Our robots spray car bodies and machine covers with solvent-borne paint. We need an electrostatic paint gun with two spray heads for the robot's hollow wrist, to lay more paint in each pass.

1. Volume: 120 a year. A premium product: cost matters less than finish and uptime.
2. Wrist: male thread M104 x 1.5, a 96 H7 recess 2 mm deep, and a 6 mm dowel 40 mm ahead of the axis. Sealed ports, as mm right/back of the axis: air ±9/0 (8 mm bore); paint 0/14 and dump 0/-14 (6 mm); pilots 6/24.7, -6/-24.7 and 18/18 (2.5 mm). A three-pole lead with a size 1B push-pull plug arrives beside the wrist.
3. Spray square to the wrist axis. At 250 to 350 mm from the tips, both fans land within 40 mm of each other, each adjustable from 200 to 600 mm wide.
4. Paint: 100 to 1,500 cc/min in all, up to 50 mPa s, 6 bar at the wrist, shared equally.
5. Air: 6 bar, at most 60 Nm3/h; pilots 4 to 6 bar. Air starts before paint. Loss of pilot air stops the paint.
6. Electrical supply: 12 V at 30 kHz, 25 W, from a controller that also reads the charging current. The booth allows 100 kV and 200 microamperes. We need 70 kV at the tips with 1 megohm cm paint from an earthed supply, and under 50 V within 10 s of a stop.
7. Colour change: most of the old paint leaves by the dump port within 5 s.
8. At most 190 mm wide, 275 long, 310 high and 5 kg. The robot accelerates at 20 m/s2.
9. Solvent, overspray and explosive vapour; EN 50176 applies. No hoses outside.
10. Wearing parts are changed with hand tools.
11. The maker has a machine shop with turning, milling, sheet metal and bench assembly, and suppliers for moulding, casting, printing, springs, seals and electronics.

**Design reasoning**

**What the brief really asks**

The head sits near 100 kV while the wrist, 100 mm or so away, is earthed, and conductive paint joins the two. That governs the layout. The other load cases are 6 bar in every way, and the robot's 20 m/s2 plus gravity on 4.3 kg: 4.3 x 29.8 = 128 N.

**A paint line that is also the insulator**

A paint column has 10 x length / area megohms for each megohm cm (mm and mm2). A straight 4 mm bore tube between wrist and head leaves 89 mm above its earthed fitting, or 71 megohms. With about 155 in valve and head, and 120 in the generator and its resistors, 98 kV drives 283 microamperes. That is over the limit before any spray.

So the tubes are coiled, eight turns each. The paint coil has a 4 mm bore and is 1,326 mm long on a 26 mm radius; the dump coil has a 2.5 mm bore and is 889 mm long on 16.5 mm. Above their fittings they give about 1,040 and 1,780 megohms. Both full, with valves and head, they make about 800 megohms to earth. The leak is then 97 microamperes and 70 of spray makes 167. The needles stand at 98 - 0.12 x 167 = 78 kV.

A 3 mm paint bore would leak less, but loss grows with the fourth power. At 1,500 cc/min and 50 mPa s the 4 mm coil loses 2.6 bar by the laminar formula, or 3.3 with its curvature; 3 mm would lose over 10.

Both coils and the three pilot tubes are cast in one epoxy block, so no air lies between turns. One turn drops 98 / 8 = 12 kV across 2.4 mm of PTFE and resin in the paint coil and 1.9 mm in the dump coil, 5 and 6 kV/mm.

**Column in front, generator behind**

A generator in the cabinet would need a 100 kV cable through the wrist. The brief supplies 12 V at 30 kHz, which a transformer takes directly, so the voltage is made on board. The coil block fills the column's 60 mm bore, so the generator stands behind the column. Coils outside would break the rule on hoses.

A pot-core transformer gives 10 kV peak to peak to a twelve-stage diode ladder: 120 kV ideally, an estimated 98 after stray capacitance. Worst power is 98 kV x 200 microamperes = 20 W of the 25. Resistors of 30 and 20 megohms lead to the needles, and 10 more sit right behind each electrode to limit a spark. A 10 gigohm resistor bleeds the ladder.

**Two fans on one spot**

Parallel guns cannot come closer than their 58 mm rear caps, so their fans would miss the 40 mm limit. Each gun is toed in 8 degrees. The tips are 72 mm apart and the axes cross 255 mm ahead; the centres are 1 mm apart at 250 mm and 27 at 350.

Each air cap has a 7.2 mm2 ring round the fluid tip, ten 0.6 mm holes and four 1.4 mm horn jets, 16 mm2 in all. With choked flow, 60 Nm3/h through both caps means about 1.8 bar at the caps.

**Air first, paint second, from one pilot**

One piston per gun opens atomizing and fan air, then picks up the paint needle after 1.6 of its 4 mm. A separate air pilot would need a port that the wrist lacks.

- Gun piston: 44 mm less the 9 mm shaft is 1,457 mm2, so 583 N at 4 bar. Against it stand 266 N of piston spring, 32 N of needle spring and about 95 N of seal drag, leaving 190 N. To shut, 198 N of spring faces the 95.
- Needle: 22 N shuts it against about 9 N of paint pressure and drag.
- Paint and dump valves: 233 mm2 gives 93 N at 4 bar. Full opening takes 63 N of spring and up to 27 N of dry seal drag, leaving 3 N. To shut, 45 N faces 13 of paint and 27 of drag, leaving 5. These are the tightest margins in the gun.

Springs do all the shutting, so loss of pilot air stops the paint.

**Holding it together without metal**

Joints at the charged end use glass-filled nylon screws, since loose metal there would float electrically. If the whole mass acted at the gun axis, the column flange would see 128 N x 0.11 m = 14 N m, or 114 N on the worst M5 screw: 8 MPa. The column is two half shells with a 1 mm open seam. Sharing nothing, their 3 mm neck walls see about 8 MPa at 22 N m. Port pressure pulls each gun from the adapter with about 130 N over four screws.

At the wrist, a stainless port plate carries the 96 mm spigot, the dowel hole and the earthed fittings. A threaded ring pulls it home. The column flange's corners reach 97.7 mm across, so the ring's 98 mm lip passes over them at assembly.

**Cut from bar at 120 a year**

Moulds for some thirty plastic shapes would not pay back at 120 to 480 pieces each. Acetal insulates, resists solvent and cuts cleanly, so most pieces are turned or milled from it. That asks for round shapes, straight drilled ways and slots or pin holes for drivers. Epoxy does not bond to acetal, so generator housing, sleeve and board carrier are glass-filled PBT. Rear needles and electrodes are 316 stainless, and contacts brass.

Bought parts include the fittings, tubes, epoxy, FKM O-rings, U-cups, resistors, transformer, socket and fasteners.

**Hoses and leads**

Two 10 x 8 air hoses pass through holes in the coil block. They and the pilot tubes end in push-in fittings; the coils enter compression fittings, which need no force. From the manifold to the guns every way is drilled and crosses each joint through a face O-ring. The only outside lead is the 12 V one, into a socket under the generator.

**Assembly and service**

Guns, valves, coil block and generator are built aside. Fittings and hoses go on the port plate, then coil block, manifold, column halves and ring. Adapter, guns and generator follow.

In service the retainer, air cap and fluid tip come off from the front, and a gun comes off with four slotted screws. The rear paint valve is reached only with the generator off. Coil block and generator are potted and are replaced whole.

**Check against the brief**

- Wrist, ports and plug: met as drawn, with an M104 x 1.5 ring, 96 h7 spigot, dowel hole 40 mm ahead, seven ports in place and a 1B socket.
- Spray square to the wrist, fans within 40 mm: met, 27 mm at worst.
- Fan width and equal share: to be tested; a changeable restrictor per gun trims the share. One air port feeds both fans, so their widths change together; the buyer must be asked if that will do. If not, each gun needs a throttle in its fan-air way.
- Paint flow: to be tested; coil 3.3 bar and head about 2, of 6.
- Air use, and tightness at 6 bar: to be tested; the air limit holds pressure at the caps to about 1.8 bar, and to less once the column's purge takes its part.
- Air before paint: met; the air valves are clear after about 1.2 mm of piston travel, and the needle lifts after 1.6.
- Paint and dump valves open at 4 bar of pilot air, and shut without it: not shown by margins of 3 and 5 N, since a spring 5 % too strong takes the first. A wider valve piston and its spring have to be worked out before release, then tested with dry seals. Loss of pilot air also shuts the needles, with about 13 N to spare, which stops the paint at the tips.
- 100 kV, 200 microamperes, 70 kV at the tips: 98, 167 and 78 estimated; to be tested.
- 25 W supply: to be tested; 20 W of output leaves 5 for losses. The socket's third pole returns the charging current to the controller.
- Under 50 V in 10 s: about 7 s estimated; to be tested.
- Colour change: the coils hold 21 cc and the dump coil passes about 9 cc/s, so under 3 s; to be tested. Ways beyond the valves flush through the tips.
- Size: met as drawn, 168 x 246 x 277.5 mm of 190 x 275 x 310. Mass: met as drawn, 4.3 kg of 5. The longer rear caps have 22 mm of width and 0.7 kg to grow into.
- 20 m/s2: low stresses at neck and flange, but ten tube ends carry the coil block, and the preload that creep leaves in the nylon screws has to be worked out; to be tested.
- No hoses outside: met; all seven tubes run inside the column.
- Solvent and EN 50176: not met as drawn. Vapour can enter the column's seams, so before release the column needs an air purge that runs before the drive can start and as long as it runs; its flow has to be worked out and comes off the 60 Nm3/h. The guns' rear caps hold 98 kV on 5.5 mm of acetal, and on 2.75 mm where it can creep into the dry joint with the body: 18 and 36 kV/mm on a plastic good for about 20. Before release the live springs and needle nuts must move back, sealed off from that joint, into a longer cap with 11 mm of wall, which brings it down to 9 and adds a little mass. Still to be worked out are the part that joins piston and springs past the joint, its seal, and that seal's drag, which comes off the 103 N now left for shutting. FKM swells in ketones and esters; if the buyer's solvents hold these, the wetted O-rings must change to FFKM. The rings need soaking in the actual solvents, and the changed gun is still to be tested.
- Hand tools: met for wearing parts, with slotted drivers, spanners and pin spanners.
- Finish and uptime: not shown; surface finish has to be specified, and the life of seals and packings tested.
- Cost: not costed.

One rule goes with the design. Voltage stays off while solvent is in the lines, and the dump coil is blown dry afterwards. Earthed to its top, that coil would put about 17 kV/mm on a resin good for 20, and would break down the air in the pilot tubes between the coils, good for about 3. So before release the controller, which the brief gives no such lock, needs one that holds the 12 V drive off from the first solvent until a timed blow-out ends; tests must set that time.

The model still has the short rear caps, with the live springs and needle nuts not moved back, and the 18 mm valve pistons with their springs, and lacks the column's air purge.

design.py (build123d, millimetres) builds the pieces and their assembly, and ends with product, the parts list, where each made piece names the folder of its shop programs. Part 1 of 3:

FILE: design.py
"""Twin-head electrostatic air-spray applicator for the wrist of a paint robot."""

import math
from collections import namedtuple

from build123d import *


# ---- Locking ring and port plate; z = 0 is the face that meets the robot's wrist plate
RING_D, RING_H, RING_LIP_Z, RING_LIP_D = 110, 22, 14, 98
RING_THREAD, RING_PITCH = 104, 1.5  # wrist thread M104 x 1.5
SPANNER_HOLE_D, SPANNER_HOLE_Z, SPANNER_HOLES, RING_TURN = 4.5, 17.5, 4, -18
PLATE_RIM_D, PLATE_RIM_H, PLATE_H, PLATE_TOP = 102, 4, 11, 24
PLATE_SCREW_AT, PLATE_SCREW_SEAT, DOWEL_Y = 29, 5.5, -40
WRIST_SPIGOT_D, WRIST_SPIGOT_H, WRIST_DOWEL_D = 96, 2.5, 6  # h7 spigot for the wrist plate's H7 recess, 2 deep, and an H7 hole for its dowel
PLATE_RIM_TOP = WRIST_SPIGOT_H + PLATE_RIM_H
RING_DROP = RING_LIP_Z - PLATE_RIM_TOP

# ---- Column; heights above the wrist face
BASE_D, BASE_FLATS, NECK_D, BASE_BORE, NECK_BORE, SEAM = 97, 79, 66, 68, 60, 1
FLATS_Z, CONE_Z, NECK_Z, FLANGE_Z, MANIFOLD_Z = 23, 53, 78, 127, 137
FLANGE_W, FLANGE_L, FLANGE_CORNER, FLANGE_SCREW_AT = 68, 80, 6, 28

# ---- Tubes in the column: places across the wrist face
AIR_X, COIL_END_Y, PILOT_AT, TRIGGER_AT = 9, 14, (6, 24.7), (18, 18)
AIR_PORTS = [(AIR_X, 0), (-AIR_X, 0)]  # atomizing, fan
COIL_PORTS = [(0, COIL_END_Y), (0, -COIL_END_Y)]  # paint, dump
PILOT_PORTS = [PILOT_AT, (-PILOT_AT[0], -PILOT_AT[1]), TRIGGER_AT]  # paint valve, dump valve, trigger
Fitting = namedtuple("Fitting", "thread pitch stud body height tube bore seat")
AIR_FITTING = Fitting(12, 1, 7, 15, 22, 10, 8, 3)
COIL_FITTING = Fitting(10, 1, 7, 11, 19, 6, 4, 2)
DUMP_FITTING = COIL_FITTING._replace(tube=4, bore=2.5)
PILOT_FITTING = Fitting(5, 0.8, 5, 8, 16, 4, 2.5, 2)
WRIST_BORES = [(AIR_PORTS, 8), (COIL_PORTS, 6), (PILOT_PORTS, 2.5)]  # for the robot's tubes: 10 x 8, 8 x 6 and 4 x 2.5

# ---- Coils: the paint coil outside, the dump coil inside, the pilot tubes between them, all cast in one block of resin
Coil = namedtuple("Coil", "fitting r bend")
PAINT_COIL, DUMP_COIL = Coil(COIL_FITTING, 26, 12), Coil(DUMP_FITTING, 16.5, 10)
COIL_TURNS, COIL_GAP, COIL_AIM, PILOT_BEND = 8, 0.4, 20, 13  # turns from port to port; each end is aimed inward, past the trigger's tube
COIL_BLOCK_D, COIL_BLOCK_H, HOSE_HOLE_D = NECK_BORE - 0.4, 60, AIR_FITTING.tube + 0.3
PAINT_RESISTIVITY = 1  # megohm cm, the least that may be sprayed from an earthed supply; waterborne paint needs an isolated one

# ---- Manifold; z = 0 on the column's flange
MANIFOLD_W, MANIFOLD_H, FOOT_H, FOOT_BEVEL, SPIGOT_H = 46, 91, 17, 3, 3
VALVE_Z, VALVE_CAP_D, CAP_HOLE_D, CAP_HOLE_R, CAP_HOLES = 22, 20, 2.5, 6.5, 6
TOP_SCREWS = [(x, y) for x in (-15, 15) for y in (-13, 27)]
AIR_TOP, PAINT_TOP, TRIGGER_TOP = (15, -28), (-16, 3), (11, 5)  # where the ways cross to the adapter
AIR_KNEE, TRIGGER_KNEE, PAINT_FOOT_X = 14, 44, -1.5
PORT_FACE = MANIFOLD_Z - SPIGOT_H

# ---- Paint valve and dump valve; depths from the manifold's face
VALVE_BORE, VALVE_STROKE, CAP_L, VALVE_FLOOR, SEAT_D, SEAT_NOSE_D, SEAT_END = 18, 2, 8.5, 17, 10, 9, 35.5
STEM_D, VALVE_WAY_Z, VALVE_PILOT_Z, VALVE_SEAT_Z, VALVE_SPRING_Z, CAP_CONE = 5.2, 28.5, 15.6, 32.6, 2, 30
SEAT_CORE, SEAT_RAMP_Z, NOSE_RAMP_Z, RAMP_ROUND = 11, 23, 30, 0.5  # where the lead-ins for the seat's two O-rings begin, and the radius into each bore

# ---- Guns; z runs back along the axis from the body's front corners, and the port face lies toward -x
TOE_IN, GUN_X, GUN_Y = 8, 43, -93
GUN_W, GUN_H, GUN_D, BLOCK_FRONT, BLOCK_END, RUN_OUT, BODY_END = 38, 41, 54, -5, 65.5, 2, 85
GUN_SCREWS = [(y, z) for y in (-13, 13) for z in (4.5, 58.5)]
RETAINER_D, RETAINER_NOSE, AIR_CAP_D, AIR_CAP_RIM, AIR_CAP_FACE_D, AIR_CAP_FACE = 43.5, -40.5, 34, -42, 16, -51
HORN_IN, HORN_TIP, HORN_W, HORN_DRAFT = 10.3, -60, 5, 8
PISTON_CAP_D, PISTON_CAP_Z, PISTON_CAP_STEP, PISTON_CAP_TAIL_D, PISTON_CAP_END = 58, 67, 89, 42, 107
NOSE_THREAD, REAR_THREAD, NOSE_FACE, NOZZLE_FLANGE, NOZZLE_FACE, AIR_CAP_SEAT, AIR_CAP_COLLAR = 40, 52, -24, -26, -29, -35, -37.5
SEAT_TAPER, NOZZLE_TAPER_D, AIR_CAP_TAPER_D = 20, 27, 21.2  # the locator sits on the nozzle's taper, and the air cap on the locator's
PAINT_Z, CONTACT_Z, ATOM_Z, FAN_Z, TRIGGER_Z = 5, 16, 34, 52, 61  # ports
GUN_DOWEL_AT, GUN_DOWEL_D, GUN_DOWEL_L = (10, 50), 4, 10  # with the contact sleeve it fixes the gun's aim
ATOM_WAY, FAN_WAY, TRIGGER_WAY_X = (10, 5.7), (13.8, -5), -14  # lengthwise air ways
NOZZLE_D, NOZZLE_WAY_Z, TIP_SEAT_Z, TIP_BORE, TIP_Z, NEEDLE_JOINT = 12, -5.2, -42.6, 1.8, -36, -14.5
NEEDLE_D, NEEDLE_WAY, NEEDLE_END, PACKING_END, PACKING_SPRING_Z, PACKING_FLOOR, ELECTRODE_Z = 3, 3.6, 92, 5, 6.5, 13, -60
BUSH_D, BUSH_L, BUSH_Z, SPOOL_D, BUSH_OUT, BUSH_SEAT, BUSH_IN = 16, 18, 18.5, 9, 8, 10.5, 16
OUTLET_GROOVE, GROOVE_W = 6.5, 3.6  # in the body, from each bushing's front
PISTON_D, PISTON_FLOOR, PISTON_Z, PISTON_SEAT, SHAFT_END, SPRING_FLOOR = 44, 68, 69.5, 74.5, 80, 100.5
STROKE, AIR_LEAD = 4, 1.6  # the air opens 1.6 before the needle lifts
CARRIER_Z = BUSH_Z + 2 * BUSH_L
STAGES = [BUSH_Z, BUSH_Z + BUSH_L]  # atomizing air, fan air
NUT_Z, NUT_H, WASHER_H, PISTON_NUT_H = SHAFT_END + AIR_LEAD, 2.4, 0.5, 4
NEEDLE_SPRING_Z = NUT_Z + 2 * NUT_H + WASHER_H

# ---- Adapter; z = 0 on the manifold
ADAPTER_Z = MANIFOLD_Z + MANIFOLD_H
ADAPTER_FRONT, ADAPTER_NOTCH, ADAPTER_CREST, ADAPTER_SLOPE, ADAPTER_SCREW_SEAT = -91, -25.7, -11, 30, 8
PLUG_D, PLUG_Z, PLUG_PINS = 20, 23, 4.5
PLUG_SEAT, PLUG_FLOOR, CHAMBER_D, RESTRICTOR_L, RESTRICTOR_BORE = 7, 14, 14, 6, 2
GALLERY_D, GALLERY_Z, GALLERY_END, PAINT_FORK, ATOM_FORK_Y, RISER_X = 4.5, 27.7, (0, -15, 31), (5, -78.8), -48, 3  # the paint keeps 4 of wall from the air ways, and both keep 2 from the contacts

# ---- Cascade; heights above the wrist face
CASCADE_Y, CASCADE_D, CASCADE_TOP, DOME_R, COLLAR_D, COLLAR_Z = 64, 41, 228, 14, 46, 96
CASCADE_FOOT_W, CASCADE_FOOT_D, FOOT_PLATE_Z, FOOT_PLATE_H, FOOT_PLATE_LIP = 58, 74, 24, 3, 1.5
CASCADE_FOOT_L, CASCADE_Z = 2 * (CASCADE_Y - BASE_FLATS / 2), FOOT_PLATE_Z + FOOT_PLATE_H
FLARE = [(CASCADE_FOOT_D, 53), (54, 70), (44, 94)]
FOOT_SCREW_X, FOOT_SCREW_Z, FOOT_SCREW_HOLE = 24, 49, 5  # only the insulating sleeve sets the height; the foot floats 0.5 on its screws
BRIDGE_W, BRIDGE_Z, BRIDGE_GAP, BRIDGE_BACK, BRIDGE_BEVEL = 40, 198, 0.3, -2, 6
BRIDGE_SCREW_X, BRIDGE_SCREW_Z, BRIDGE_SCREW_SEAT = 8.5, 219, 3
CASCADE_BORE, CASCADE_BORE_END, WELL_D, WELL_END, COVER_SCREW_AT, SOCKET_Y = 33, 193, 39, 76, (24, 17), 3
BOARD_L, BOARD_W, BOARD_T, BOARD_X, BOARD_Z, BOARD_FOOT, BOARD_ROOM = 114, 28, 1.6, -3.6, WELL_END, 3, (2, 10)
LADDER_STAGES, LADDER_PITCH, LADDER_START, LADDER_Y, INPUT_PAD_X, EARTH_PAD_Y = 12, 8.25, 7, 10.2, 2.5, 5  # on the board
BLEEDER_MIDDLE, BLEEDER_L, BLEEDER_W, BLEEDER_T, BLEEDER_TAB = 57, 100, 6, 1.5, 3  # on the board's back
TRANSFORMER_D, TRANSFORMER_H, TRANSFORMER_Z, TRANSFORMER_BORE = 36, 22, 50, 5.5  # pot core P36/22
POTTING_Z, KEY_Z, LEAD_D, BOARD_CARRIER_W, BOARD_SLOT = 47, 57, 1, 12, 2

# ---- High-voltage path from the cascade to the needles; no live part lies bare in a joint, and all its bores are greased
HV_Z, STUD_Y, STUD_D, STUD_FOOT, STUD_HOLE_D = 208, 9, 5, 5, 7  # the stud stands behind the cascade's axis
SLEEVE_D, SLEEVE_BORE, SLEEVE_GLUED, SLEEVE_MOUTH = 14, 6, 7, 5
LINK_D, LINK_THREAD, LONG_LINK_L, SHORT_LINK_L, LINK_SLOPE, LINK_OVERHANG, LINK_PLUG_D, LINK_PLUG_L = 4, (2.5, 0.45), 80, 60, 18, 2.2, 5, 17.5
TONGUE_W, TONGUE_H, TONGUE_ENDS, TONGUE_EDGE = 14, 10, (-33, 2), 0.8
CONTACT_L, CONTACT_WAY, CONTACT_PLUG_D = 9, 4, 3.8
CONTACT_SLEEVE_D, CONTACT_SLEEVE_IN, PIN_D, PIN_FLOAT = 8, (9, 13), 2, 0.3  # depth in the gun and in the adapter
NEEDLE_RESISTOR_D, NEEDLE_RESISTOR_L, NEEDLE_RESISTOR_Z = 2, 15, -39
LONG_LINK_Y = CASCADE_Y + STUD_Y - STUD_D / 2 - LONG_LINK_L
SLEEVE_Y, SLEEVE_END = LONG_LINK_Y - SLEEVE_MOUTH, CASCADE_Y + BRIDGE_BACK + SLEEVE_GLUED
CONTACT_PLUG_Y, CONTACT_PLUG_Z = LONG_LINK_Y - CONTACT_L - CONTACT_PLUG_D / 2, HV_Z - 3

# ---- Coil springs: wire, outside, active coils, free and fitted length
Spring = namedtuple("Spring", "wire outer coils free fitted")
PISTON_SPRING = Spring(3.2, 28, 3.5, 37.5, SPRING_FLOOR - PISTON_SEAT)  # 198 to 266 N, against 95 N of seal drag at breakaway and 583 N of pilot air
NEEDLE_SPRING = Spring(0.9, 6.4, 8, 18.6, SPRING_FLOOR - NEEDLE_SPRING_Z)  # 22 to 32 N, against 9 N of paint pressure and packing drag
PACKING_SPRING = Spring(0.8, 6.6, 3.5, 10.5, PACKING_FLOOR - PACKING_SPRING_Z)  # 21 N
VALVE_SPRING = Spring(1.2, 8.6, 5, 17.5, 12.5)  # 45 to 63 N, against 13 N of paint pressure, 27 N of dry seal drag and 93 N of pilot air
CONTACT_SPRING = Spring(0.4, 3.6, 8, 12, CONTACT_L)

GLAND = 1.2  # depth of the groove for a 1.5 cord
RAMP = 20  # of each edge that an O-ring slides over
EDGE = 0.3
PLAY = 0.1
FIT = 0.05  # off a spigot that locates
BOND = 0.06

Turned = namedtuple("Turned", "outer inner", defaults=[()])  # points (diameter, z) or (diameter, z, chamfer), z rising
Bore = namedtuple("Bore", "at along d depth point tap pitch tapped lead reamed", defaults=[118, 0, 0, 0, 0, False])


def sin(angle):
    return math.sin(math.radians(angle))


def cos(angle):
    return math.cos(math.radians(angle))


def tan(angle):
    return math.tan(math.radians(angle))


def point_of(d, angle=118):
    """Height of a drill's point."""
    return d / 2 * cos(angle / 2) / sin(angle / 2)


def groove(d, root, z, width=2):
    return [(d, z), (root, z), (root, z + width), (d, z + width)]


def ramp(step):
    """Length of the ramp between two diameters that differ by step."""
    return step / 2 / tan(RAMP)


def ramped_groove(d, root, middle, width=GROOVE_W, depth=1):
    """A groove in a bore, with ramps that ease a passing O-ring out and in again."""
    front, back, run = middle - width / 2, middle + width / 2, ramp(depth)
    return list(dict.fromkeys([(d, front - run), (d + depth, front), (root, front), (root, back), (d + depth, back), (d, back + run)]))


def chamfered(piece):
    """Outer and inner line of a turned piece with their chamfers."""
    inner = list(piece.inner) or [(0, piece.outer[0][1]), (0, piece.outer[-1][1])]
    loop, lines = [*piece.outer, *inner[::-1]], ([], [])
    for k, corner in enumerate(loop):
        here, size = Vector(corner[0] / 2, corner[1]), corner[2] if len(corner) > 2 else 0
        sides = [Vector(p[0] / 2, p[1]) for p in (loop[k - 1], loop[(k + 1) % len(loop)])]
        for p in [here + (side - here).normalized() * size for side in sides] if size else [here]:
            lines[k >= len(piece.outer)].append((round(2 * p.X, 4), round(p.Y, 4)))
    return lines[0], lines[1][::-1]


def half_section(piece, plane=Plane.XY):
    outer, inner = chamfered(piece)
    corners = list(dict.fromkeys((d / 2, z) for d, z in outer + inner[::-1]))
    with BuildSketch(Plane(plane.origin, plane.x_dir, -plane.y_dir)) as section:
        Polygon(*corners, align=None)
    return section.sketch


def turn(piece, plane=Plane.XY, mode=Mode.ADD):
    revolve(half_section(piece, plane), Axis(plane.origin, plane.z_dir), mode=mode)


def bore_to(start, end, d, past=0.0, lead=None):
    """A drilled way from a mouth to the place where it meets another."""
    way = Vector(end) - Vector(start)
    return Bore(tuple(start), tuple(way.normalized()), d, way.length + past, lead=lead or 1.3 * d)


def tapped(at, along, size, pitch, length, point=118):
    return Bore(at, along, round(size - pitch, 2), length + 2 * pitch, point, size, pitch, length)


def drill(bores):
    for b in bores:
        mouth = [(b.tap, -b.lead), (b.tap, b.tapped), (b.d, b.tapped)] if b.tap else [(b.d, -b.lead)]
        hole = Turned([*mouth, (b.d, b.depth)], [(0, -b.lead), (0, b.depth + point_of(b.d, b.point))])
        turn(hole, Plane(b.at, z_dir=b.along), Mode.SUBTRACT)


def radial(count, r, z, d, depth, start=0):
    angles = [start + 360 * k / count for k in range(count)]
    return [Bore((r * cos(a), r * sin(a), z), (-cos(a), -sin(a), 0), d, depth) for a in angles]


def axial(count, r, z, way, d, depth, start=0):
    angles = [start + 360 * k / count for k in range(count)]
    return [Bore((r * cos(a), r * sin(a), z), (0, 0, way), d, depth) for a in angles]


def corners(x, y):
    return [(x, y), (-x, y), (-x, -y), (x, -y)]


UP, DOWN, FORWARD, BACK = (0, 0, 1), (0, 0, -1), (0, -1, 0), (0, 1, 0)


def gun_plane(side):
    """side 1 is the gun at +x. Both guns are alike: the other one lies on its back."""
    return Plane((side * GUN_X, GUN_Y, ADAPTER_Z + GUN_H / 2), (side * cos(TOE_IN), -sin(TOE_IN), 0), (side * sin(TOE_IN), cos(TOE_IN), 0))


def on_flank(side, y, z):
    """A place on a gun's port face, in the adapter's coordinates."""
    return gun_plane(side).from_local_coords((-GUN_W / 2, y, z)) - Vector(0, 0, ADAPTER_Z)


def to_middle(z):
    """Depth from a flank's port at z to the adapter's middle."""
    return on_flank(1, 0, z).X / cos(TOE_IN)


def branch_y(z, x):
    """Where the branch to the port at z passes x."""
    mouth = on_flank(1, 0, z)
    return mouth.Y + (mouth.X - abs(x)) * sin(TOE_IN) / cos(TOE_IN)


def flank_x(y):
    mouth = on_flank(1, 0, 0)
    return mouth.X + (y - mouth.Y) * sin(TOE_IN) / cos(TOE_IN)


def ports(z, way):
    """The tapped ports of all tubes, in a face at z."""
    kinds = ((AIR_PORTS, AIR_FITTING), (COIL_PORTS, COIL_FITTING), (PILOT_PORTS, PILOT_FITTING))
    return [tapped((*at, z), way, f.thread, f.pitch, f.stud + 1.6 * f.pitch, 118 if f is PILOT_FITTING else 180) for places, f in kinds for at in places]


# ================================================================ wrist end and column

RING = Turned([(RING_D, 0, 0.6), (RING_D, RING_H, 1.2)], [(RING_THREAD, 0, 0.4), (RING_THREAD, RING_LIP_Z), (RING_LIP_D, RING_LIP_Z, EDGE), (RING_LIP_D, RING_H, 0.5)])
RING_HOLES = radial(SPANNER_HOLES, RING_D / 2, SPANNER_HOLE_Z, SPANNER_HOLE_D, 7)


def make_locking_ring():
    with BuildPart() as ring:
        turn(RING)
        drill(RING_HOLES)
    return ring.part


PLATE = Turned([(WRIST_SPIGOT_D, 0, 0.5), (WRIST_SPIGOT_D, WRIST_SPIGOT_H), (PLATE_RIM_D, WRIST_SPIGOT_H, 0.5), (PLATE_RIM_D, PLATE_RIM_TOP, 0.5), (BASE_D, PLATE_RIM_TOP), (BASE_D, PLATE_H, EDGE),
                (BASE_BORE - 2 * PLAY, PLATE_H), (BASE_BORE - 2 * PLAY, PLATE_TOP, 1)])
PLATE_SCREWS = corners(PLATE_SCREW_AT, PLATE_SCREW_AT)
PLATE_PORTS = ports(PLATE_TOP, DOWN)
PLATE_HOLES = [  # the wrist plate's O-rings seal on this face, and its 6 mm dowel clocks it
    *[Bore((*at, 0), UP, d, PLATE_TOP - PILOT_FITTING.stud) for places, d in WRIST_BORES for at in places],
    *[Bore((*at, 0), UP, 5.5, PLATE_H + 0.5) for at in PLATE_SCREWS],
    *[Bore((*at, 0), UP, 10, PLATE_SCREW_SEAT, 180) for at in PLATE_SCREWS],
    Bore((0, DOWEL_Y, 0), UP, WRIST_DOWEL_D, 7, reamed=True),
]


def make_port_plate():
    with BuildPart() as plate:
        turn(PLATE)
        drill(PLATE_PORTS + PLATE_HOLES)
    return plate.part


COLUMN = Turned(
    [(BASE_D, PLATE_H, EDGE), (BASE_D, CONE_Z), (NECK_D, NECK_Z), (NECK_D, FLANGE_Z), (BASE_D + 2, FLANGE_Z), (BASE_D + 2, MANIFOLD_Z)],
    [(BASE_BORE, PLATE_H, 0.8), (BASE_BORE, PLATE_TOP + 4), (NECK_BORE, PLATE_TOP + 16), (NECK_BORE, MANIFOLD_Z, 0.6)],
)
FLANGE_SCREWS = corners(FLANGE_SCREW_AT, FLANGE_SCREW_AT)
COLUMN_FOOT_HOLES = [tapped((*at, PLATE_H), UP, 5, 0.8, 12) for at in PLATE_SCREWS]
COLUMN_FLANGE_HOLES = [Bore((*at, MANIFOLD_Z), DOWN, 5.5, MANIFOLD_Z - FLANGE_Z + 0.5) for at in FLANGE_SCREWS]
COLUMN_CASCADE_HOLES = [tapped((x, BASE_FLATS / 2, FOOT_SCREW_Z), FORWARD, 4, 0.7, 12.5) for x in (-FOOT_SCREW_X, FOOT_SCREW_X)]


def flange_outline(z):
    with BuildSketch(Plane.XY.offset(z)) as outline:
        Rectangle(FLANGE_W, FLANGE_L)
        chamfer(outline.vertices(), FLANGE_CORNER)
    return outline.sketch


def column_half(side, holes):
    with BuildPart() as half:
        turn(COLUMN)
        with BuildSketch(Plane.XY.offset(FLATS_Z)):
            Circle(BASE_D)
            Rectangle(BASE_FLATS, BASE_FLATS, mode=Mode.SUBTRACT)
        extrude(amount=NECK_Z - FLATS_Z, mode=Mode.SUBTRACT)
        with BuildSketch(Plane.XY.offset(FLANGE_Z)):
            Circle(BASE_D)
            add(flange_outline(0), mode=Mode.SUBTRACT)
        extrude(amount=MANIFOLD_Z - FLANGE_Z, mode=Mode.SUBTRACT)
        drill(COLUMN_FOOT_HOLES + COLUMN_FLANGE_HOLES + holes)
        split(bisect_by=Plane((0, side * SEAM / 2, 0), z_dir=(0, side, 0)))
    return half.part


def make_column_front():
    return column_half(-1, [])


def make_column_rear():
    return column_half(1, COLUMN_CASCADE_HOLES)


def tube_length(f):
    return PORT_FACE - PLATE_TOP - 2 * f.seat


def straight_tube(f):
    with BuildPart() as tube:
        with BuildSketch():
            Circle(f.tube / 2)
            Circle(f.bore / 2, mode=Mode.SUBTRACT)
        extrude(amount=tube_length(f))
    return tube.part


def make_air_hose():
    return straight_tube(AIR_FITTING)


def pilot_path():
    """Out of the fitting, inward (-x) to midway between the two coils, and out again under the manifold."""
    f, length = PILOT_FITTING, tube_length(PILOT_FITTING)
    leg, inward = f.height - f.seat + 1, math.hypot(*PILOT_AT) - (PAINT_COIL.r - COIL_FITTING.tube / 2 + DUMP_COIL.r + DUMP_FITTING.tube / 2) / 2
    rise = math.sqrt(inward * (4 * PILOT_BEND - inward))
    top = length - leg - rise
    with BuildLine() as path:
        last = Line((0, 0, 0), (0, 0, leg))
        for start, x, end in ((leg, -inward, top), (top, 0, length)):
            last = TangentArc(last @ 1, (-inward / 2, 0, start + rise / 2), tangent=UP)
            last = TangentArc(last @ 1, (x, 0, start + rise), tangent=last % 1)
            last = Line(last @ 1, (x, 0, end))
    return path.wire()


def coil_path(c):
    """Out of the fitting, a quarter bend, a swing out to the coil's radius, the turns, and the same way back into the upper fitting."""
    length, pitch, spans = tube_length(c.fitting), c.fitting.tube + COIL_GAP, 4 * COIL_TURNS
    port, aim, inward = Vector(0, COIL_END_Y), Vector(-cos(COIL_AIM), -sin(COIL_AIM)), Vector(sin(COIL_AIM), -cos(COIL_AIM))
    knee, slope = port + aim * c.bend, pitch / (2 * math.pi * c.r)
    swing_r = (c.r**2 - knee.length**2) / 2 / (c.r + knee.dot(inward))
    start = port.get_angle(knee + inward * swing_r)
    swing, step = start - COIL_AIM, (360 * COIL_TURNS - 2 * start) / spans
    angles = [start + step * k for k in range(spans + 1)]
    points = [Vector(-c.r * sin(a), c.r * cos(a), length / 2 + pitch * (a / 360 - COIL_TURNS / 2)) for a in angles]
    ways = [Vector(-cos(a), -sin(a), slope) for a in angles]
    handle, swing_handle = 4 / 3 * tan(step / 4) * c.r, 4 / 3 * tan(swing / 4) * swing_r
    knee += Vector(0, 0, points[0].Z - slope * swing_r * math.radians(swing) / 2)
    low = [port, port + Vector(0, 0, knee.Z - c.bend), knee, knee + aim * swing_handle, points[0] - ways[0] * swing_handle, points[0]]
    high = [Vector(-p.X, p.Y, length - p.Z) for p in low]
    with BuildLine() as path:
        Line(*low[:2])
        TangentArc(*low[1:3], tangent=UP)
        Bezier(*low[2:])
        for k in range(spans):
            Bezier(points[k], points[k] + ways[k] * handle, points[k + 1] - ways[k + 1] * handle, points[k + 1])
        Bezier(*high[:1:-1])
        TangentArc(high[2], high[1], tangent=high[2] - high[3])
        Line(high[1], high[0])
    return path.wire()


def bent_tube(path, outside, bore=0):
    with BuildPart() as tube:
        with BuildSketch(Plane(path @ 0)):
            Circle(outside / 2)
            if bore:
                Circle(bore / 2, mode=Mode.SUBTRACT)
        sweep(path=path)
    return tube.part


def make_pilot_tube():
    return bent_tube(pilot_path(), PILOT_FITTING.tube, PILOT_FITTING.bore)


def make_coil():
    """The paint coil. Its long, thin paint column is the insulation to the wrist."""
    return bent_tube(coil_path(PAINT_COIL), COIL_FITTING.tube, COIL_FITTING.bore)


def make_dump_coil():
    """It climbs with the paint coil, so that the two are at like voltages side by side."""
    return bent_tube(coil_path(DUMP_COIL), DUMP_FITTING.tube, DUMP_FITTING.bore)


PAINT_COIL_PLACE, DUMP_COIL_PLACE = Pos(0, 0, PLATE_TOP + COIL_FITTING.seat), Pos(0, 0, PLATE_TOP + DUMP_FITTING.seat) * Rot(0, 0, 180)
PILOT_PLACES = [Pos(x, y, PLATE_TOP + PILOT_FITTING.seat) * Rot(0, 0, math.degrees(math.atan2(y, x))) for x, y in PILOT_PORTS]


def make_coil_potting():  # poured under vacuum in a split mould that holds the tubes' ends on their ports and cores the air hoses' holes; no air is left between the turns
    cast_in = ((coil_path(PAINT_COIL), COIL_FITTING, [PAINT_COIL_PLACE]), (coil_path(DUMP_COIL), DUMP_FITTING, [DUMP_COIL_PLACE]), (pilot_path(), PILOT_FITTING, PILOT_PLACES))
    rooms = [place * bent_tube(path, f.tube + BOND) for path, f, places in cast_in for place in places]
    low, high = ((PLATE_TOP + PORT_FACE + way * COIL_BLOCK_H) / 2 for way in (-1, 1))
    with BuildPart() as resin:
        turn(Turned([(COIL_BLOCK_D, low, 1), (COIL_BLOCK_D, high, 1)]))
        for at in AIR_PORTS:
            turn(Turned([(HOSE_HOLE_D + 1, low), (HOSE_HOLE_D, low + 0.5), (HOSE_HOLE_D, high)]), Plane((*at, 0)), Mode.SUBTRACT)
        for room in rooms:
            add(room, mode=Mode.SUBTRACT)
    return resin.part


def fitting_bore(f):
    return [(f.bore, -f.stud), (f.bore, f.seat), (f.tube, f.seat), (f.tube, f.height, f.tube / 12)]


def push_in_fitting(f):
    collet = f.height - 2.5
    with BuildPart() as fitting:
        turn(Turned([(f.thread, -f.stud, 0.6), (f.thread, 0), (f.body, 0, EDGE), (f.body, collet, 0.5), (f.tube + 2, collet), (f.tube + 2, f.height - 1), (f.body - 1, f.height - 1), (f.body - 1, f.height)], fitting_bore(f)))
    return fitting.part


def make_air_fitting():
    return push_in_fitting(AIR_FITTING)


def make_pilot_fitting():
    return push_in_fitting(PILOT_FITTING)


def compression_fitting(f):  # the coil's end slides in with no force; the nut then closes the ferrule on it
    collar, nut = 5, 9
    with BuildPart() as fitting:
        with BuildSketch():
            RegularPolygon(f.body / 2, 6, major_radius=False)
        extrude(amount=f.height)
        extrude(fitting.faces().sort_by(Axis.Z)[0], amount=f.stud)
        turn(Turned([(f.thread, -f.stud, 0.6), (f.thread, 0), (f.body + 2, 0, 1), *groove(f.body + 2, f.body - 2, collar, nut - collar), (f.body + 2, f.height, 1)], fitting_bore(f)), mode=Mode.INTERSECT)
    return fitting.part


def make_coil_fitting():
    return compression_fitting(COIL_FITTING)


def make_dump_fitting():
    return compression_fitting(DUMP_FITTING)


# ================================================================ manifold and its two valves

VALVE_PLANES = [Plane((0, side * FLANGE_L / 2, VALVE_Z), (1, 0, 0), (0, -side, 0)) for side in (1, -1)]  # paint valve behind, reached with the cascade off; dump valve in front
AIR_TOPS = [AIR_TOP, (-AIR_TOP[0], AIR_TOP[1])]
FACE_RINGS = [*[(at, 9) for at in AIR_TOPS], (PAINT_TOP, 6), (TRIGGER_TOP, 6)]  # place, bore of the O-ring
CAP_CORE = VALVE_CAP_D - 1
CAP_CONE_Z = CAP_L - (CAP_CORE - VALVE_BORE) / 2 / tan(CAP_CONE)  # the cone leads the piston's O-ring in, and the cap seats on it
SEAT_RAMPS = [(SEAT_CORE, SEAT_D, SEAT_RAMP_Z), (SEAT_D, SEAT_NOSE_D, NOSE_RAMP_Z)]  # mouth, bore, depth
POCKET_FLOOR = MANIFOLD_H - TONGUE_H


def valve_cavity(plane):
    at, along = tuple(plane.origin), tuple(plane.z_dir)
    return [
        Bore(at, along, CAP_CORE, CAP_CONE_Z, 180, VALVE_CAP_D, 1, CAP_L - 2.5),
        Bore(at, along, VALVE_BORE, VALVE_FLOOR, 180),
        tapped(tuple(plane.origin + plane.z_dir * VALVE_FLOOR), along, 12, 1, 5.5)._replace(depth=SEAT_RAMP_Z - VALVE_FLOOR),
        Bore(at, along, SEAT_D, NOSE_RAMP_Z),  # stepped, so that the inner O-ring clears the paint way going in
        Bore(at, along, SEAT_NOSE_D, SEAT_END, 180),
        Bore(at, along, 3.5, FLANGE_L / 2),
    ]


MANIFOLD_UNDER = [
    *ports(-SPIGOT_H, UP),
    *[tapped((*at, 0), UP, 5, 0.8, 11.5) for at in FLANGE_SCREWS],
    *[Bore((*at, -SPIGOT_H), UP, 6, SPIGOT_H + AIR_KNEE + 1.5, 140) for at in AIR_PORTS],
    *[Bore((0, side * (FLANGE_L / 2 - VALVE_WAY_Z), -SPIGOT_H), UP, 3.5, SPIGOT_H + VALVE_Z - 2) for side in (1, -1)],
    *[Bore((side * (PILOT_AT[0] - 0.5), side * (FLANGE_L / 2 - VALVE_PILOT_Z), -SPIGOT_H), UP, 2, SPIGOT_H + VALVE_Z - 3.5) for side in (1, -1)],
    Bore((*TRIGGER_AT, -SPIGOT_H), UP, 4.2, SPIGOT_H + TRIGGER_KNEE + 1.5),
]
MANIFOLD_BACK = [
    *valve_cavity(VALVE_PLANES[0]),
    *[Bore((0, FLANGE_L / 2, HV_Z - MANIFOLD_Z), FORWARD, d, depth, 180) for d, depth in
      ((SLEEVE_D + 4, GLAND), (SLEEVE_D, FLANGE_L / 2 - SLEEVE_Y + 0.5), (CONTACT_WAY + 1, FLANGE_L / 2 - CONTACT_PLUG_Y))],
    *[tapped((x, FLANGE_L / 2, BRIDGE_SCREW_Z - MANIFOLD_Z), FORWARD, 4, 0.7, 9.5) for x in (-BRIDGE_SCREW_X, BRIDGE_SCREW_X)],
]
MANIFOLD_FRONT = valve_cavity(VALVE_PLANES[1])
MANIFOLD_TOP = [
    *[tapped((*at, MANIFOLD_H), DOWN, 5, 0.8, 13.5) for at in TOP_SCREWS],
    *[Bore((*at, MANIFOLD_H), DOWN, bore + 3, GLAND, 180) for at, bore in FACE_RINGS],
    Bore((0, CONTACT_PLUG_Y, POCKET_FLOOR), DOWN, CONTACT_WAY + 4, GLAND - PLAY, 180),
    Bore((0, CONTACT_PLUG_Y, POCKET_FLOOR), DOWN, CONTACT_WAY, MANIFOLD_Z + POCKET_FLOOR - CONTACT_PLUG_Z + CONTACT_L, 180),
]
MANIFOLD_SLANTS = [
    *[bore_to((*top, MANIFOLD_H - GLAND), (*low, AIR_KNEE), 6, lead=2) for top, low in zip(AIR_TOPS, AIR_PORTS)],
    bore_to((*PAINT_TOP, MANIFOLD_H - GLAND), (PAINT_FOOT_X, 0, VALVE_Z), 5.2, 1, lead=1.5),
    bore_to((*TRIGGER_TOP, MANIFOLD_H - GLAND), (*TRIGGER_AT, TRIGGER_KNEE), 4.5),
]


def tongue_outline(z, play=0.0):
    front, back = TONGUE_ENDS
    with BuildSketch(Plane.XY.offset(z)) as outline:
        with Locations((0, (front + back) / 2)):
            SlotOverall(back - front - play, TONGUE_W - play, rotation=90)
    return outline.sketch


def ramp_section(plane, mouth, bore, z):
    """An O-ring's lead-in, wider at its mouth than the ring, and rounded into the bore."""
    end = z + ramp(mouth - bore)
    with BuildSketch(Plane(plane.origin, plane.x_dir, -plane.y_dir)) as section:
        Polygon((0, z), (mouth / 2, z), (bore / 2, end), (bore / 2, end + EDGE), (0, end + EDGE), align=None)
        fillet(section.vertices().sort_by_distance((bore / 2, end, 0))[0], RAMP_ROUND)
    return section.sketch


def make_manifold():
    with BuildPart() as manifold:
        extrude(flange_outline(0), amount=MANIFOLD_H)
        with BuildSketch(Plane.XZ):
            Polygon((MANIFOLD_W / 2, FOOT_H), (FLANGE_W / 2 - FOOT_BEVEL, FOOT_H), (FLANGE_W / 2, FOOT_H - FOOT_BEVEL), (FLANGE_W / 2, MANIFOLD_H), (MANIFOLD_W / 2, MANIFOLD_H), align=None)
            mirror(about=Plane.YZ)
        extrude(amount=FLANGE_L, both=True, mode=Mode.SUBTRACT)
        turn(Turned([(NECK_BORE - 2 * PLAY, -SPIGOT_H, 0.5), (NECK_BORE - 2 * PLAY, 0)]))
        extrude(tongue_outline(POCKET_FLOOR), amount=TONGUE_H, mode=Mode.SUBTRACT)
        drill(MANIFOLD_UNDER + MANIFOLD_BACK + MANIFOLD_FRONT + MANIFOLD_TOP + MANIFOLD_SLANTS)
        for plane in VALVE_PLANES:
            turn(Turned([(CAP_CORE, CAP_CONE_Z), (VALVE_BORE, CAP_L)]), plane, Mode.SUBTRACT)
            for sizes in SEAT_RAMPS:
                revolve(ramp_section(plane, *sizes), Axis(plane.origin, plane.z_dir), mode=Mode.SUBTRACT)
    return manifold.part


SEAT_RINGS, STEM_RINGS, VALVE_PISTON_RING = (25.2, 32.1), (21.8, 25.6), 13
DRIVE_SLOT, SLOT_MOUTH = 1.5, 1.8  # the mouth is opened past the slot, so that no O-ring drags over it
VALVE_SEAT = Turned(
    [(12, VALVE_FLOOR, 0.5), (12, VALVE_FLOOR + 4, 0.5), (SEAT_D - PLAY, VALVE_FLOOR + 4), *groove(SEAT_D - PLAY, 8.5, SEAT_RINGS[0] - 0.7, 1.4),
     (SEAT_D - PLAY, VALVE_WAY_Z - 1.8), (8, VALVE_WAY_Z - 1.8), (8, VALVE_WAY_Z + 1.8), (SEAT_NOSE_D - PLAY, VALVE_WAY_Z + 1.8), *groove(SEAT_NOSE_D - PLAY, 7.5, SEAT_RINGS[1] - 0.7, 1.4), (SEAT_NOSE_D - PLAY, SEAT_END, 0.5)],
    [(STEM_D + 0.8, VALVE_FLOOR), (STEM_D + 0.8, VALVE_FLOOR + SLOT_MOUTH - EDGE), (STEM_D, VALVE_FLOOR + SLOT_MOUTH - EDGE + point_of(0.8, 60)), (STEM_D, VALVE_SEAT_Z - point_of(STEM_D - 3)), (3, VALVE_SEAT_Z), (3, SEAT_END)],
)
VALVE_SEAT_HOLES = radial(4, SEAT_D / 2, VALVE_WAY_Z, 2.5, 3.2)


def make_valve_seat():  # screwed home with 0.6 N m at most
    with BuildPart() as seat:
        turn(VALVE_SEAT)
        drill(VALVE_SEAT_HOLES)
        with Locations((0, 0, VALVE_FLOOR)):
            Box(2 * SEAT_D, DRIVE_SLOT, 2 * DRIVE_SLOT, mode=Mode.SUBTRACT)
    return seat.part


VALVE_PISTON_Z = CAP_L + VALVE_STROKE
SPRING_POCKET_D, SPRING_POCKET_Z, WEEP_Z = 9, VALVE_SPRING_Z + VALVE_SPRING.fitted, sum(STEM_RINGS) / 2
VALVE_STEM = Turned(
    [(VALVE_BORE - PLAY, VALVE_PISTON_Z, EDGE), *groove(VALVE_BORE - PLAY, 15.35, VALVE_PISTON_RING - 1), (VALVE_BORE - PLAY, VALVE_FLOOR - 2, EDGE), (14, VALVE_FLOOR - 2), (14, VALVE_FLOOR - 0.5, EDGE), (STEM_D - PLAY, VALVE_FLOOR - 0.5),
     *[corner for z in STEM_RINGS for corner in groove(STEM_D - PLAY, 3.5, z - 0.7, 1.4)], (STEM_D - PLAY, VALVE_WAY_Z - 1.3, EDGE), (3.8, VALVE_WAY_Z - 1.3), (3.8, VALVE_SEAT_Z - 0.4), (2, VALVE_SEAT_Z + 0.5)],
    [(SPRING_POCKET_D, VALVE_PISTON_Z), (SPRING_POCKET_D, SPRING_POCKET_Z), (0, SPRING_POCKET_Z), (0, VALVE_SEAT_Z + 0.5)],
)
STEM_PULLER, STEM_WEEP = tapped((0, 0, SPRING_POCKET_Z), UP, 2.5, 0.45, 4), Bore((0, 0, SPRING_POCKET_Z), UP, 1.2, WEEP_Z + 0.8 - SPRING_POCKET_Z)
STEM_WEEP_HOLES = radial(1, STEM_D / 2, WEEP_Z, 1, STEM_D)


def make_valve_stem():  # a leak past either stem ring weeps out through the stem and the cap; an M2.5 screw draws the stem out
    with BuildPart() as stem:
        turn(VALVE_STEM)
        drill([STEM_PULLER, STEM_WEEP, *STEM_WEEP_HOLES])
    return stem.part


CAP_THREAD_L, CAP_NOSE_D = 4.5, CAP_CORE - 0.4
VALVE_CAP = Turned(
    [(VALVE_CAP_D, 0, 0.4), (VALVE_CAP_D, CAP_THREAD_L, 0.5), (CAP_NOSE_D, CAP_THREAD_L), (CAP_NOSE_D, CAP_L - (CAP_NOSE_D - VALVE_BORE) / 2 / tan(CAP_CONE)), (VALVE_BORE, CAP_L)],
    [(CAP_HOLE_D, 0), (CAP_HOLE_D, VALVE_SPRING_Z), (SPRING_POCKET_D, VALVE_SPRING_Z), (SPRING_POCKET_D, CAP_L)],
)
VALVE_CAP_HOLES = axial(CAP_HOLES, CAP_HOLE_R, 0, 1, CAP_HOLE_D, 2)


def make_valve_cap():
    with BuildPart() as cap:
        turn(VALVE_CAP)
        drill(VALVE_CAP_HOLES)
    return cap.part


# ================================================================ adapter

LINK_APEX, LINK_WAY = Vector(0, branch_y(CONTACT_Z, 0), GUN_H / 2), Vector(0, -cos(LINK_SLOPE), sin(LINK_SLOPE))  # where both guns' contact springs meet the short link


def on_link(y):
    return LINK_APEX - LINK_WAY * ((y - LINK_APEX.Y) / cos(LINK_SLOPE))


SHORT_LINK_END = LINK_APEX - LINK_WAY * (SHORT_LINK_L - LINK_OVERHANG)
LINK_STEP = SHORT_LINK_END + LINK_WAY * 2
CONTACT_DOME_Z = on_link(CONTACT_PLUG_Y).Z - (LINK_D + CONTACT_PLUG_D) / 2 / cos(LINK_SLOPE)
ADAPTER_UNDER = [
    *[Bore((*at, 0), UP, 5.5, ADAPTER_SCREW_SEAT + 1) for at in TOP_SCREWS],
    Bore((0, CONTACT_PLUG_Y, -TONGUE_H), UP, CONTACT_WAY, TONGUE_H + on_link(CONTACT_PLUG_Y).Z),
]
ADAPTER_TOP = [Bore((*at, GUN_H), DOWN, 10, GUN_H - ADAPTER_SCREW_SEAT, 180) for at in TOP_SCREWS]
ADAPTER_FRONT_HOLES = [
    Bore((0, ADAPTER_FRONT, PLUG_Z), BACK, PLUG_D - 1, PLUG_SEAT, 180, PLUG_D, 1, PLUG_SEAT - 1.5),
    Bore((0, ADAPTER_FRONT, PLUG_Z), BACK, CHAMBER_D, PLUG_FLOOR, 180),
]
ATOM_FORK = Vector(0, ATOM_FORK_Y, GUN_H / 2)
ATOM_RISER_END = ATOM_FORK + (on_flank(1, 0, ATOM_Z) - ATOM_FORK) * (RISER_X / on_flank(1, 0, ATOM_Z).X)
ADAPTER_SLANTS = [
    bore_to((*AIR_TOPS[0], 0), ATOM_RISER_END, 5),
    bore_to((*AIR_TOPS[1], 0), (-RISER_X, branch_y(FAN_Z, RISER_X), GUN_H / 2), 5),
    bore_to((*TRIGGER_TOP, 0), (0, branch_y(TRIGGER_Z, 0), GUN_H / 2), 3, lead=3),
    bore_to((*PAINT_TOP, 0), GALLERY_END, GALLERY_D),
    bore_to((0, ADAPTER_FRONT + PLUG_FLOOR, GALLERY_Z), GALLERY_END, GALLERY_D, 0.5, lead=0.3),
    bore_to(on_link(TONGUE_ENDS[1]), LINK_STEP, LINK_PLUG_D),
    bore_to(LINK_STEP, LINK_APEX, LINK_D + 0.2, LINK_OVERHANG, lead=0.3),
    *[bore_to(on_flank(side, 0, ATOM_Z), ATOM_FORK, 4.5, 0.5) for side in (1, -1)],
    *[bore_to(on_flank(side, 0, PAINT_Z) - gun_plane(side).x_dir * (RESTRICTOR_L / 2), (side * PAINT_FORK[0], PAINT_FORK[1], GUN_H / 2), 3) for side in (1, -1)],
]


def flank_holes(side):
    inward = tuple(-gun_plane(side).x_dir)

    def hole(y, z, *sizes):
        return Bore(tuple(on_flank(side, y, z)), inward, *sizes)

    return [
        *[tapped(tuple(on_flank(side, y, z)), inward, 5, 0.8, 13.5) for y, z in GUN_SCREWS],
        hole(*GUN_DOWEL_AT, GUN_DOWEL_D, GUN_DOWEL_L / 2 + 0.5)._replace(reamed=True),
        hole(0, PAINT_Z, 5, RESTRICTOR_L, 180),
        hole(0, CONTACT_Z, CONTACT_SLEEVE_D + 4, GLAND, 180),
        hole(0, CONTACT_Z, CONTACT_SLEEVE_D, CONTACT_SLEEVE_IN[1], 180),
        hole(0, CONTACT_Z, CONTACT_WAY, to_middle(CONTACT_Z)),
        *[hole(0, z, d, to_middle(z) + 1) for z, d in ((FAN_Z, 5), (TRIGGER_Z, 3))],
    ]


ADAPTER_SIDE = [(flank_x(ADAPTER_FRONT), ADAPTER_FRONT), (flank_x(ADAPTER_NOTCH), ADAPTER_NOTCH), (MANIFOLD_W / 2, ADAPTER_NOTCH), (MANIFOLD_W / 2, FLANGE_L / 2)]
ADAPTER_TAIL = GUN_H - (FLANGE_L / 2 - ADAPTER_CREST) * sin(ADAPTER_SLOPE) / cos(ADAPTER_SLOPE)


def make_adapter():
    with BuildPart() as adapter:
        with BuildSketch():
            Polygon(*ADAPTER_SIDE, *[(-x, y) for x, y in ADAPTER_SIDE[::-1]], align=None)
        extrude(amount=GUN_H)
        with BuildSketch(Plane.YZ):
            Polygon((ADAPTER_CREST, GUN_H), (FLANGE_L / 2, ADAPTER_TAIL), (FLANGE_L / 2, GUN_H), align=None)
        extrude(amount=MANIFOLD_W, both=True, mode=Mode.SUBTRACT)
        extrude(tongue_outline(0, FIT), amount=PLAY - TONGUE_H)  # greased; it shields the contact plug, and centres and clocks the adapter
        chamfer(adapter.faces().sort_by(Axis.Z)[0].edges(), TONGUE_EDGE)
        drill(ADAPTER_UNDER + ADAPTER_TOP + ADAPTER_FRONT_HOLES + flank_holes(1) + flank_holes(-1) + ADAPTER_SLANTS)
    return adapter.part


PLUG_THREAD_L = PLUG_SEAT - 3
FRONT_PLUG = Turned([(PLUG_D, 0, 0.4), (PLUG_D, PLUG_THREAD_L, 0.5), (PLUG_D - 1.4, PLUG_THREAD_L), (PLUG_D - 1.4, PLUG_SEAT - GLAND), (15.4, PLUG_SEAT - GLAND), (15.4, PLUG_SEAT)])

FRONT_PLUG_HOLES = axial(2, PLUG_PINS, 0, 1, CAP_HOLE_D, 2)


def make_front_plug():  # its O-ring keeps the paint from the thread
    with BuildPart() as plug:
        turn(FRONT_PLUG)
        drill(FRONT_PLUG_HOLES)
    return plug.part


RESTRICTOR = Turned([(5 - PLAY, -RESTRICTOR_L, EDGE), (5 - PLAY, GLAND - PLAY, EDGE)], [(3, -RESTRICTOR_L), (3, -2), (RESTRICTOR_BORE, -2 + point_of(3 - RESTRICTOR_BORE)), (RESTRICTOR_BORE, GLAND - PLAY)])


def make_restrictor():
    with BuildPart() as restrictor:
        turn(RESTRICTOR)
    return restrictor.part


# ================================================================ gun

GUN_BODY = Turned(
    [(NOSE_THREAD, NOSE_FACE, 1), (NOSE_THREAD, BLOCK_FRONT - 3.5), (NOSE_THREAD - 2.2, BLOCK_FRONT - 3.5), (NOSE_THREAD - 2.2, BLOCK_FRONT), (RETAINER_D - 0.5, BLOCK_FRONT), (GUN_D, 0),
     (GUN_D, PISTON_CAP_Z), *groove(REAR_THREAD, REAR_THREAD - 2.2, PISTON_CAP_Z, 3.5)[1:], (REAR_THREAD, BODY_END, 1)],
    [(21, NOSE_FACE), (21, NOSE_FACE + 4), (14, NOSE_FACE + 4), (14, -14), (13, -14), (13, -12.4), (NOZZLE_D, ramp(1) - 12.4), *ramped_groove(NOZZLE_D, NOZZLE_D + 1, NOZZLE_WAY_Z), (NOZZLE_D, 2),
     (7.2, 2), (7.2, PACKING_FLOOR), (NEEDLE_WAY, PACKING_FLOOR), (NEEDLE_WAY, BUSH_Z), (BUSH_D, BUSH_Z),
     *[corner for root, z in ((21, STAGES[0] + OUTLET_GROOVE), (18, ATOM_Z), (26, STAGES[1] + OUTLET_GROOVE), (18, FAN_Z)) for corner in ramped_groove(BUSH_D, root, z)],
     (BUSH_D, 57.6), (17, 57.6 + ramp(1)), (17, 60), (18, 60), (18, PISTON_FLOOR), (PISTON_D, PISTON_FLOOR), (PISTON_D, BODY_END, 1)],
)
PORT_RINGS = [(PAINT_Z, 6), (ATOM_Z, 6), (FAN_Z, 6), (TRIGGER_Z, 3)]  # port, bore of the O-ring
ACROSS = (1, 0, 0)
GUN_PORTS = [
    *[Bore((-GUN_W / 2, y, z), ACROSS, 5.5, GUN_W + 1.5) for y, z in GUN_SCREWS],
    *[Bore((-GUN_W / 2, 0, z), ACROSS, bore + 3, GLAND, 180) for z, bore in PORT_RINGS],
    *[Bore((-GUN_W / 2, 0, z), ACROSS, 4.5, (GUN_W - BUSH_D) / 2 + 1) for z in (ATOM_Z, FAN_Z)],
    Bore((-GUN_W / 2, 0, TRIGGER_Z), ACROSS, 2.5, GUN_W / 2 + TRIGGER_WAY_X + 0.5),
    Bore((-GUN_W / 2, *GUN_DOWEL_AT), ACROSS, GUN_DOWEL_D, GUN_DOWEL_L / 2 + 0.5, reamed=True),
    Bore((-GUN_W / 2, 0, CONTACT_Z), ACROSS, CONTACT_SLEEVE_D, CONTACT_SLEEVE_IN[0], 180),
    Bore((-GUN_W / 2, 0, CONTACT_Z), ACROSS, PIN_D + PLAY, GUN_W / 2 - 0.5),
]
GUN_WAYS = [
    Bore((*ATOM_WAY, NOSE_FACE), UP, 4.5, STAGES[0] + OUTLET_GROOVE + 2 - NOSE_FACE, 140),
    Bore((*FAN_WAY, NOSE_FACE), UP, 6, STAGES[1] + OUTLET_GROOVE + 2 - NOSE_FACE, 140),
]
GUN_SLANTS = [
    Bore((TRIGGER_WAY_X, 0, PISTON_FLOOR), DOWN, 2.5, PISTON_FLOOR - TRIGGER_Z + 0.5),
    bore_to((GLAND - GUN_W / 2, 0, PAINT_Z), (-NOZZLE_D / 2 - 0.5, 0, NOZZLE_WAY_Z), 3, 2),
    bore_to((NOSE_THREAD / 2 - 1.1, 0.5, BLOCK_FRONT - 0.5), (3.6, 0.5, 9), 2, 1)._replace(lead=1),  # weep hole behind the packing; the spring room breathes through it along the needle
]


def make_gun_body():
    with BuildPart() as body:
        turn(GUN_BODY)
        for way, half, run_out in (((0, 1), GUN_H / 2, RUN_OUT), ((0, -1), GUN_H / 2, RUN_OUT), ((1, 0), GUN_W / 2, RUN_OUT), ((-1, 0), GUN_W / 2, 0)):
            with BuildSketch(Plane((0, 0, 0), (*way, 0), (way[1], -way[0], 0))):
                Polygon(*dict.fromkeys([(half, BLOCK_FRONT), (GUN_D, BLOCK_FRONT), (GUN_D, BLOCK_END), (half + run_out, BLOCK_END), (half, BLOCK_END - run_out)]), align=None)
            extrude(amount=GUN_D, both=True, mode=Mode.SUBTRACT)
        drill(GUN_PORTS + GUN_WAYS + GUN_SLANTS)
    return body.part


BUSH_RINGS, BUSH_CHAMBER = (2, 11), 11
BUSHING = Turned(
    [(BUSH_D - PLAY, 0, EDGE), *groove(BUSH_D - PLAY, 13.6, BUSH_RINGS[0] - 1), *groove(BUSH_D - PLAY, 14.4, BUSH_RINGS[0] + 2, 5.2), *groove(BUSH_D - PLAY, 13.6, BUSH_RINGS[1] - 1), (BUSH_D - PLAY, 13), (14, 13), (14, BUSH_L)],
    [(SPOOL_D, 0, EDGE), *ramped_groove(SPOOL_D, SPOOL_D + 0.6, BUSH_OUT, 2, 0.6), (SPOOL_D, BUSH_SEAT), (BUSH_CHAMBER, BUSH_SEAT + ramp(BUSH_CHAMBER - SPOOL_D)), (BUSH_CHAMBER, BUSH_L)],
)
BUSHING_HOLES = radial(8, BUSH_D / 2, BUSH_OUT, 2, 4) + radial(8, BUSH_D / 2, BUSH_IN, 2, 3)


def make_valve_bushing():
    with BuildPart() as bushing:
        turn(BUSHING)
        drill(BUSHING_HOLES)
    return bushing.part


CARRIER_RING = CARRIER_Z + 2
CARRIER = Turned([(BUSH_D - PLAY, CARRIER_Z, EDGE), *groove(BUSH_D - PLAY, 13.6, CARRIER_RING - 1), (BUSH_D - PLAY, 61.5), (18, 61.5, 0.6), (18, PISTON_FLOOR, 0.6)],
                 [(SPOOL_D, CARRIER_Z, EDGE), (SPOOL_D, PISTON_FLOOR - SLOT_MOUTH - ramp(1)), (SPOOL_D + 1, PISTON_FLOOR - SLOT_MOUTH), (SPOOL_D + 1, PISTON_FLOOR)])


def make_seal_carrier():
    with BuildPart() as carrier:
        turn(CARRIER)
        with Locations((0, 0, PISTON_FLOOR)):
            Box(2 * BUSH_D, DRIVE_SLOT, 2 * DRIVE_SLOT, mode=Mode.SUBTRACT)
    return carrier.part


SPOOL_RINGS, SPOOL_ROOT, SPOOL_GROOVE, SHAFT_SEAT_D, SHAFT_SEAT_RING, VENT_SLOT = (1.5, BUSH_SEAT), 6.5, 1.7, 8, 71.2, 1


def spool_ring(z):
    return groove(SPOOL_D - PLAY, SPOOL_ROOT, z - SPOOL_GROOVE / 2, SPOOL_GROOVE)


def spool_stage(z):
    """A ring that parts this stage from the last, a waist, and the ring that shuts on the bushing's taper. That ring is stretched 8 % into a groove
    with two full walls, and the front wall throttles the air until the ring is clear of its seat."""
    full, (parts, shuts) = SPOOL_D - PLAY, (z + ring for ring in SPOOL_RINGS)
    wall = shuts - SPOOL_GROOVE / 2 - EDGE
    return [(full, z + PLAY), *spool_ring(parts), (full, parts + 1.8), (SPOOL_ROOT, parts + 1.8), (SPOOL_ROOT, wall - (full - SPOOL_ROOT) / 2), (full, wall),
            *spool_ring(shuts), (full, shuts + 1.8), (SPOOL_ROOT, shuts + 1.8), (SPOOL_ROOT, z + BUSH_L - 0.5), (full, z + BUSH_L - 0.5)]


SHAFT = Turned(
    [*spool_stage(STAGES[0]), *spool_stage(STAGES[1])[1:], *spool_ring(CARRIER_Z + SPOOL_RINGS[0]), (SPOOL_D - PLAY, PISTON_FLOOR), (13, PISTON_FLOOR), (13, PISTON_Z),
     (SHAFT_SEAT_D - FIT, PISTON_Z), *groove(SHAFT_SEAT_D - FIT, 6.5, SHAFT_SEAT_RING - 0.7, 1.4), (SHAFT_SEAT_D - FIT, PISTON_SEAT - 1.7), (6.6, PISTON_SEAT - 1.7), (6.6, PISTON_SEAT), (8, PISTON_SEAT), (8, SHAFT_END, 0.6)],
    [(NEEDLE_WAY, BUSH_Z + PLAY), (NEEDLE_WAY, SHAFT_END)],
)


def make_valve_shaft():  # the slot lets air by under the needle's nut
    with BuildPart() as shaft:
        turn(SHAFT)
        with Locations((0, 0, SHAFT_END)):
            Box(2 * SHAFT_SEAT_D, VENT_SLOT, 2 * VENT_SLOT, mode=Mode.SUBTRACT)
    return shaft.part


U_CUP_Z, U_CUP_ROOT, U_CUP_H = 72, 36, 4
PISTON = Turned(
    [(PISTON_D - 2 * PLAY, PISTON_Z, 0.5), *groove(PISTON_D - 2 * PLAY, U_CUP_ROOT, U_CUP_Z - 0.5, U_CUP_H + 0.5), (PISTON_D - 2 * PLAY, BODY_END - STROKE, 0.5)],
    [(SHAFT_SEAT_D, PISTON_Z, 0.4), (SHAFT_SEAT_D, PISTON_SEAT), (PISTON_SPRING.outer + 1.5, PISTON_SEAT), (PISTON_SPRING.outer + 1.5, BODY_END - STROKE, EDGE)],
)


def make_piston():
    with BuildPart() as piston:
        turn(PISTON)
    return piston.part


def make_u_cup():  # lips toward the pilot air
    outside, inside = PISTON_D + 0.8, U_CUP_ROOT - 0.8
    with BuildPart() as cup:
        with BuildSketch(Plane.XZ):
            Polygon(*[(d / 2, z) for d, z in ((inside, 0), (inside + 3, 0), (39.4, 2), (40.6, 2), (outside - 3, 0), (outside, 0), (PISTON_D, U_CUP_H), (U_CUP_ROOT, U_CUP_H))], align=None)
        revolve(axis=Axis.Z)
    return cup.part


SPRING_ROOM_D, SPRING_ROOM_END = PISTON_SPRING.outer + 1.5, SPRING_FLOOR + 1
PISTON_CAP = Turned(
    [(PISTON_CAP_D, PISTON_CAP_Z + 0.2, 0.5), (PISTON_CAP_D, PISTON_CAP_STEP, 1.2), (PISTON_CAP_TAIL_D, PISTON_CAP_STEP), (PISTON_CAP_TAIL_D, PISTON_CAP_END, 1.2)],
    [(REAR_THREAD, PISTON_CAP_Z + 0.2, 0.4), (REAR_THREAD, BODY_END - 3.5), (REAR_THREAD + 0.5, BODY_END - 3.5), (REAR_THREAD + 0.5, BODY_END), (SPRING_ROOM_D, BODY_END, 0.5), (SPRING_ROOM_D, SPRING_ROOM_END),
     (0, SPRING_ROOM_END), (0, PISTON_CAP_END)],
)


def make_piston_cap():  # closed, with 5.5 of wall at least round the live springs
    with BuildPart() as cap:
        turn(PISTON_CAP)
    return cap.part


SPRING_SEAT = Turned([(4.4, SPRING_FLOOR - 3, 0.5), (4.4, SPRING_FLOOR), (SPRING_ROOM_D - EDGE, SPRING_FLOOR, EDGE), (SPRING_ROOM_D - EDGE, SPRING_ROOM_END, EDGE)])


def make_spring_seat():  # both springs bear on it, so that neither floats electrically
    with BuildPart() as seat:
        turn(SPRING_SEAT)
    return seat.part


NEEDLE_TIP, NEEDLE_THREAD, NEEDLE_RELIEF_D, NEEDLE_TAPER = NEEDLE_JOINT - 7.5, (2.5, 0.45), 1.9, 15
NEEDLE_THREAD_Z, NEEDLE_RELIEF_Z = SHAFT_END + 0.5, NEEDLE_JOINT - 3


def on_needle_taper(d):
    return d, NEEDLE_JOINT - (NEEDLE_D - d) / 2 / tan(NEEDLE_TAPER)
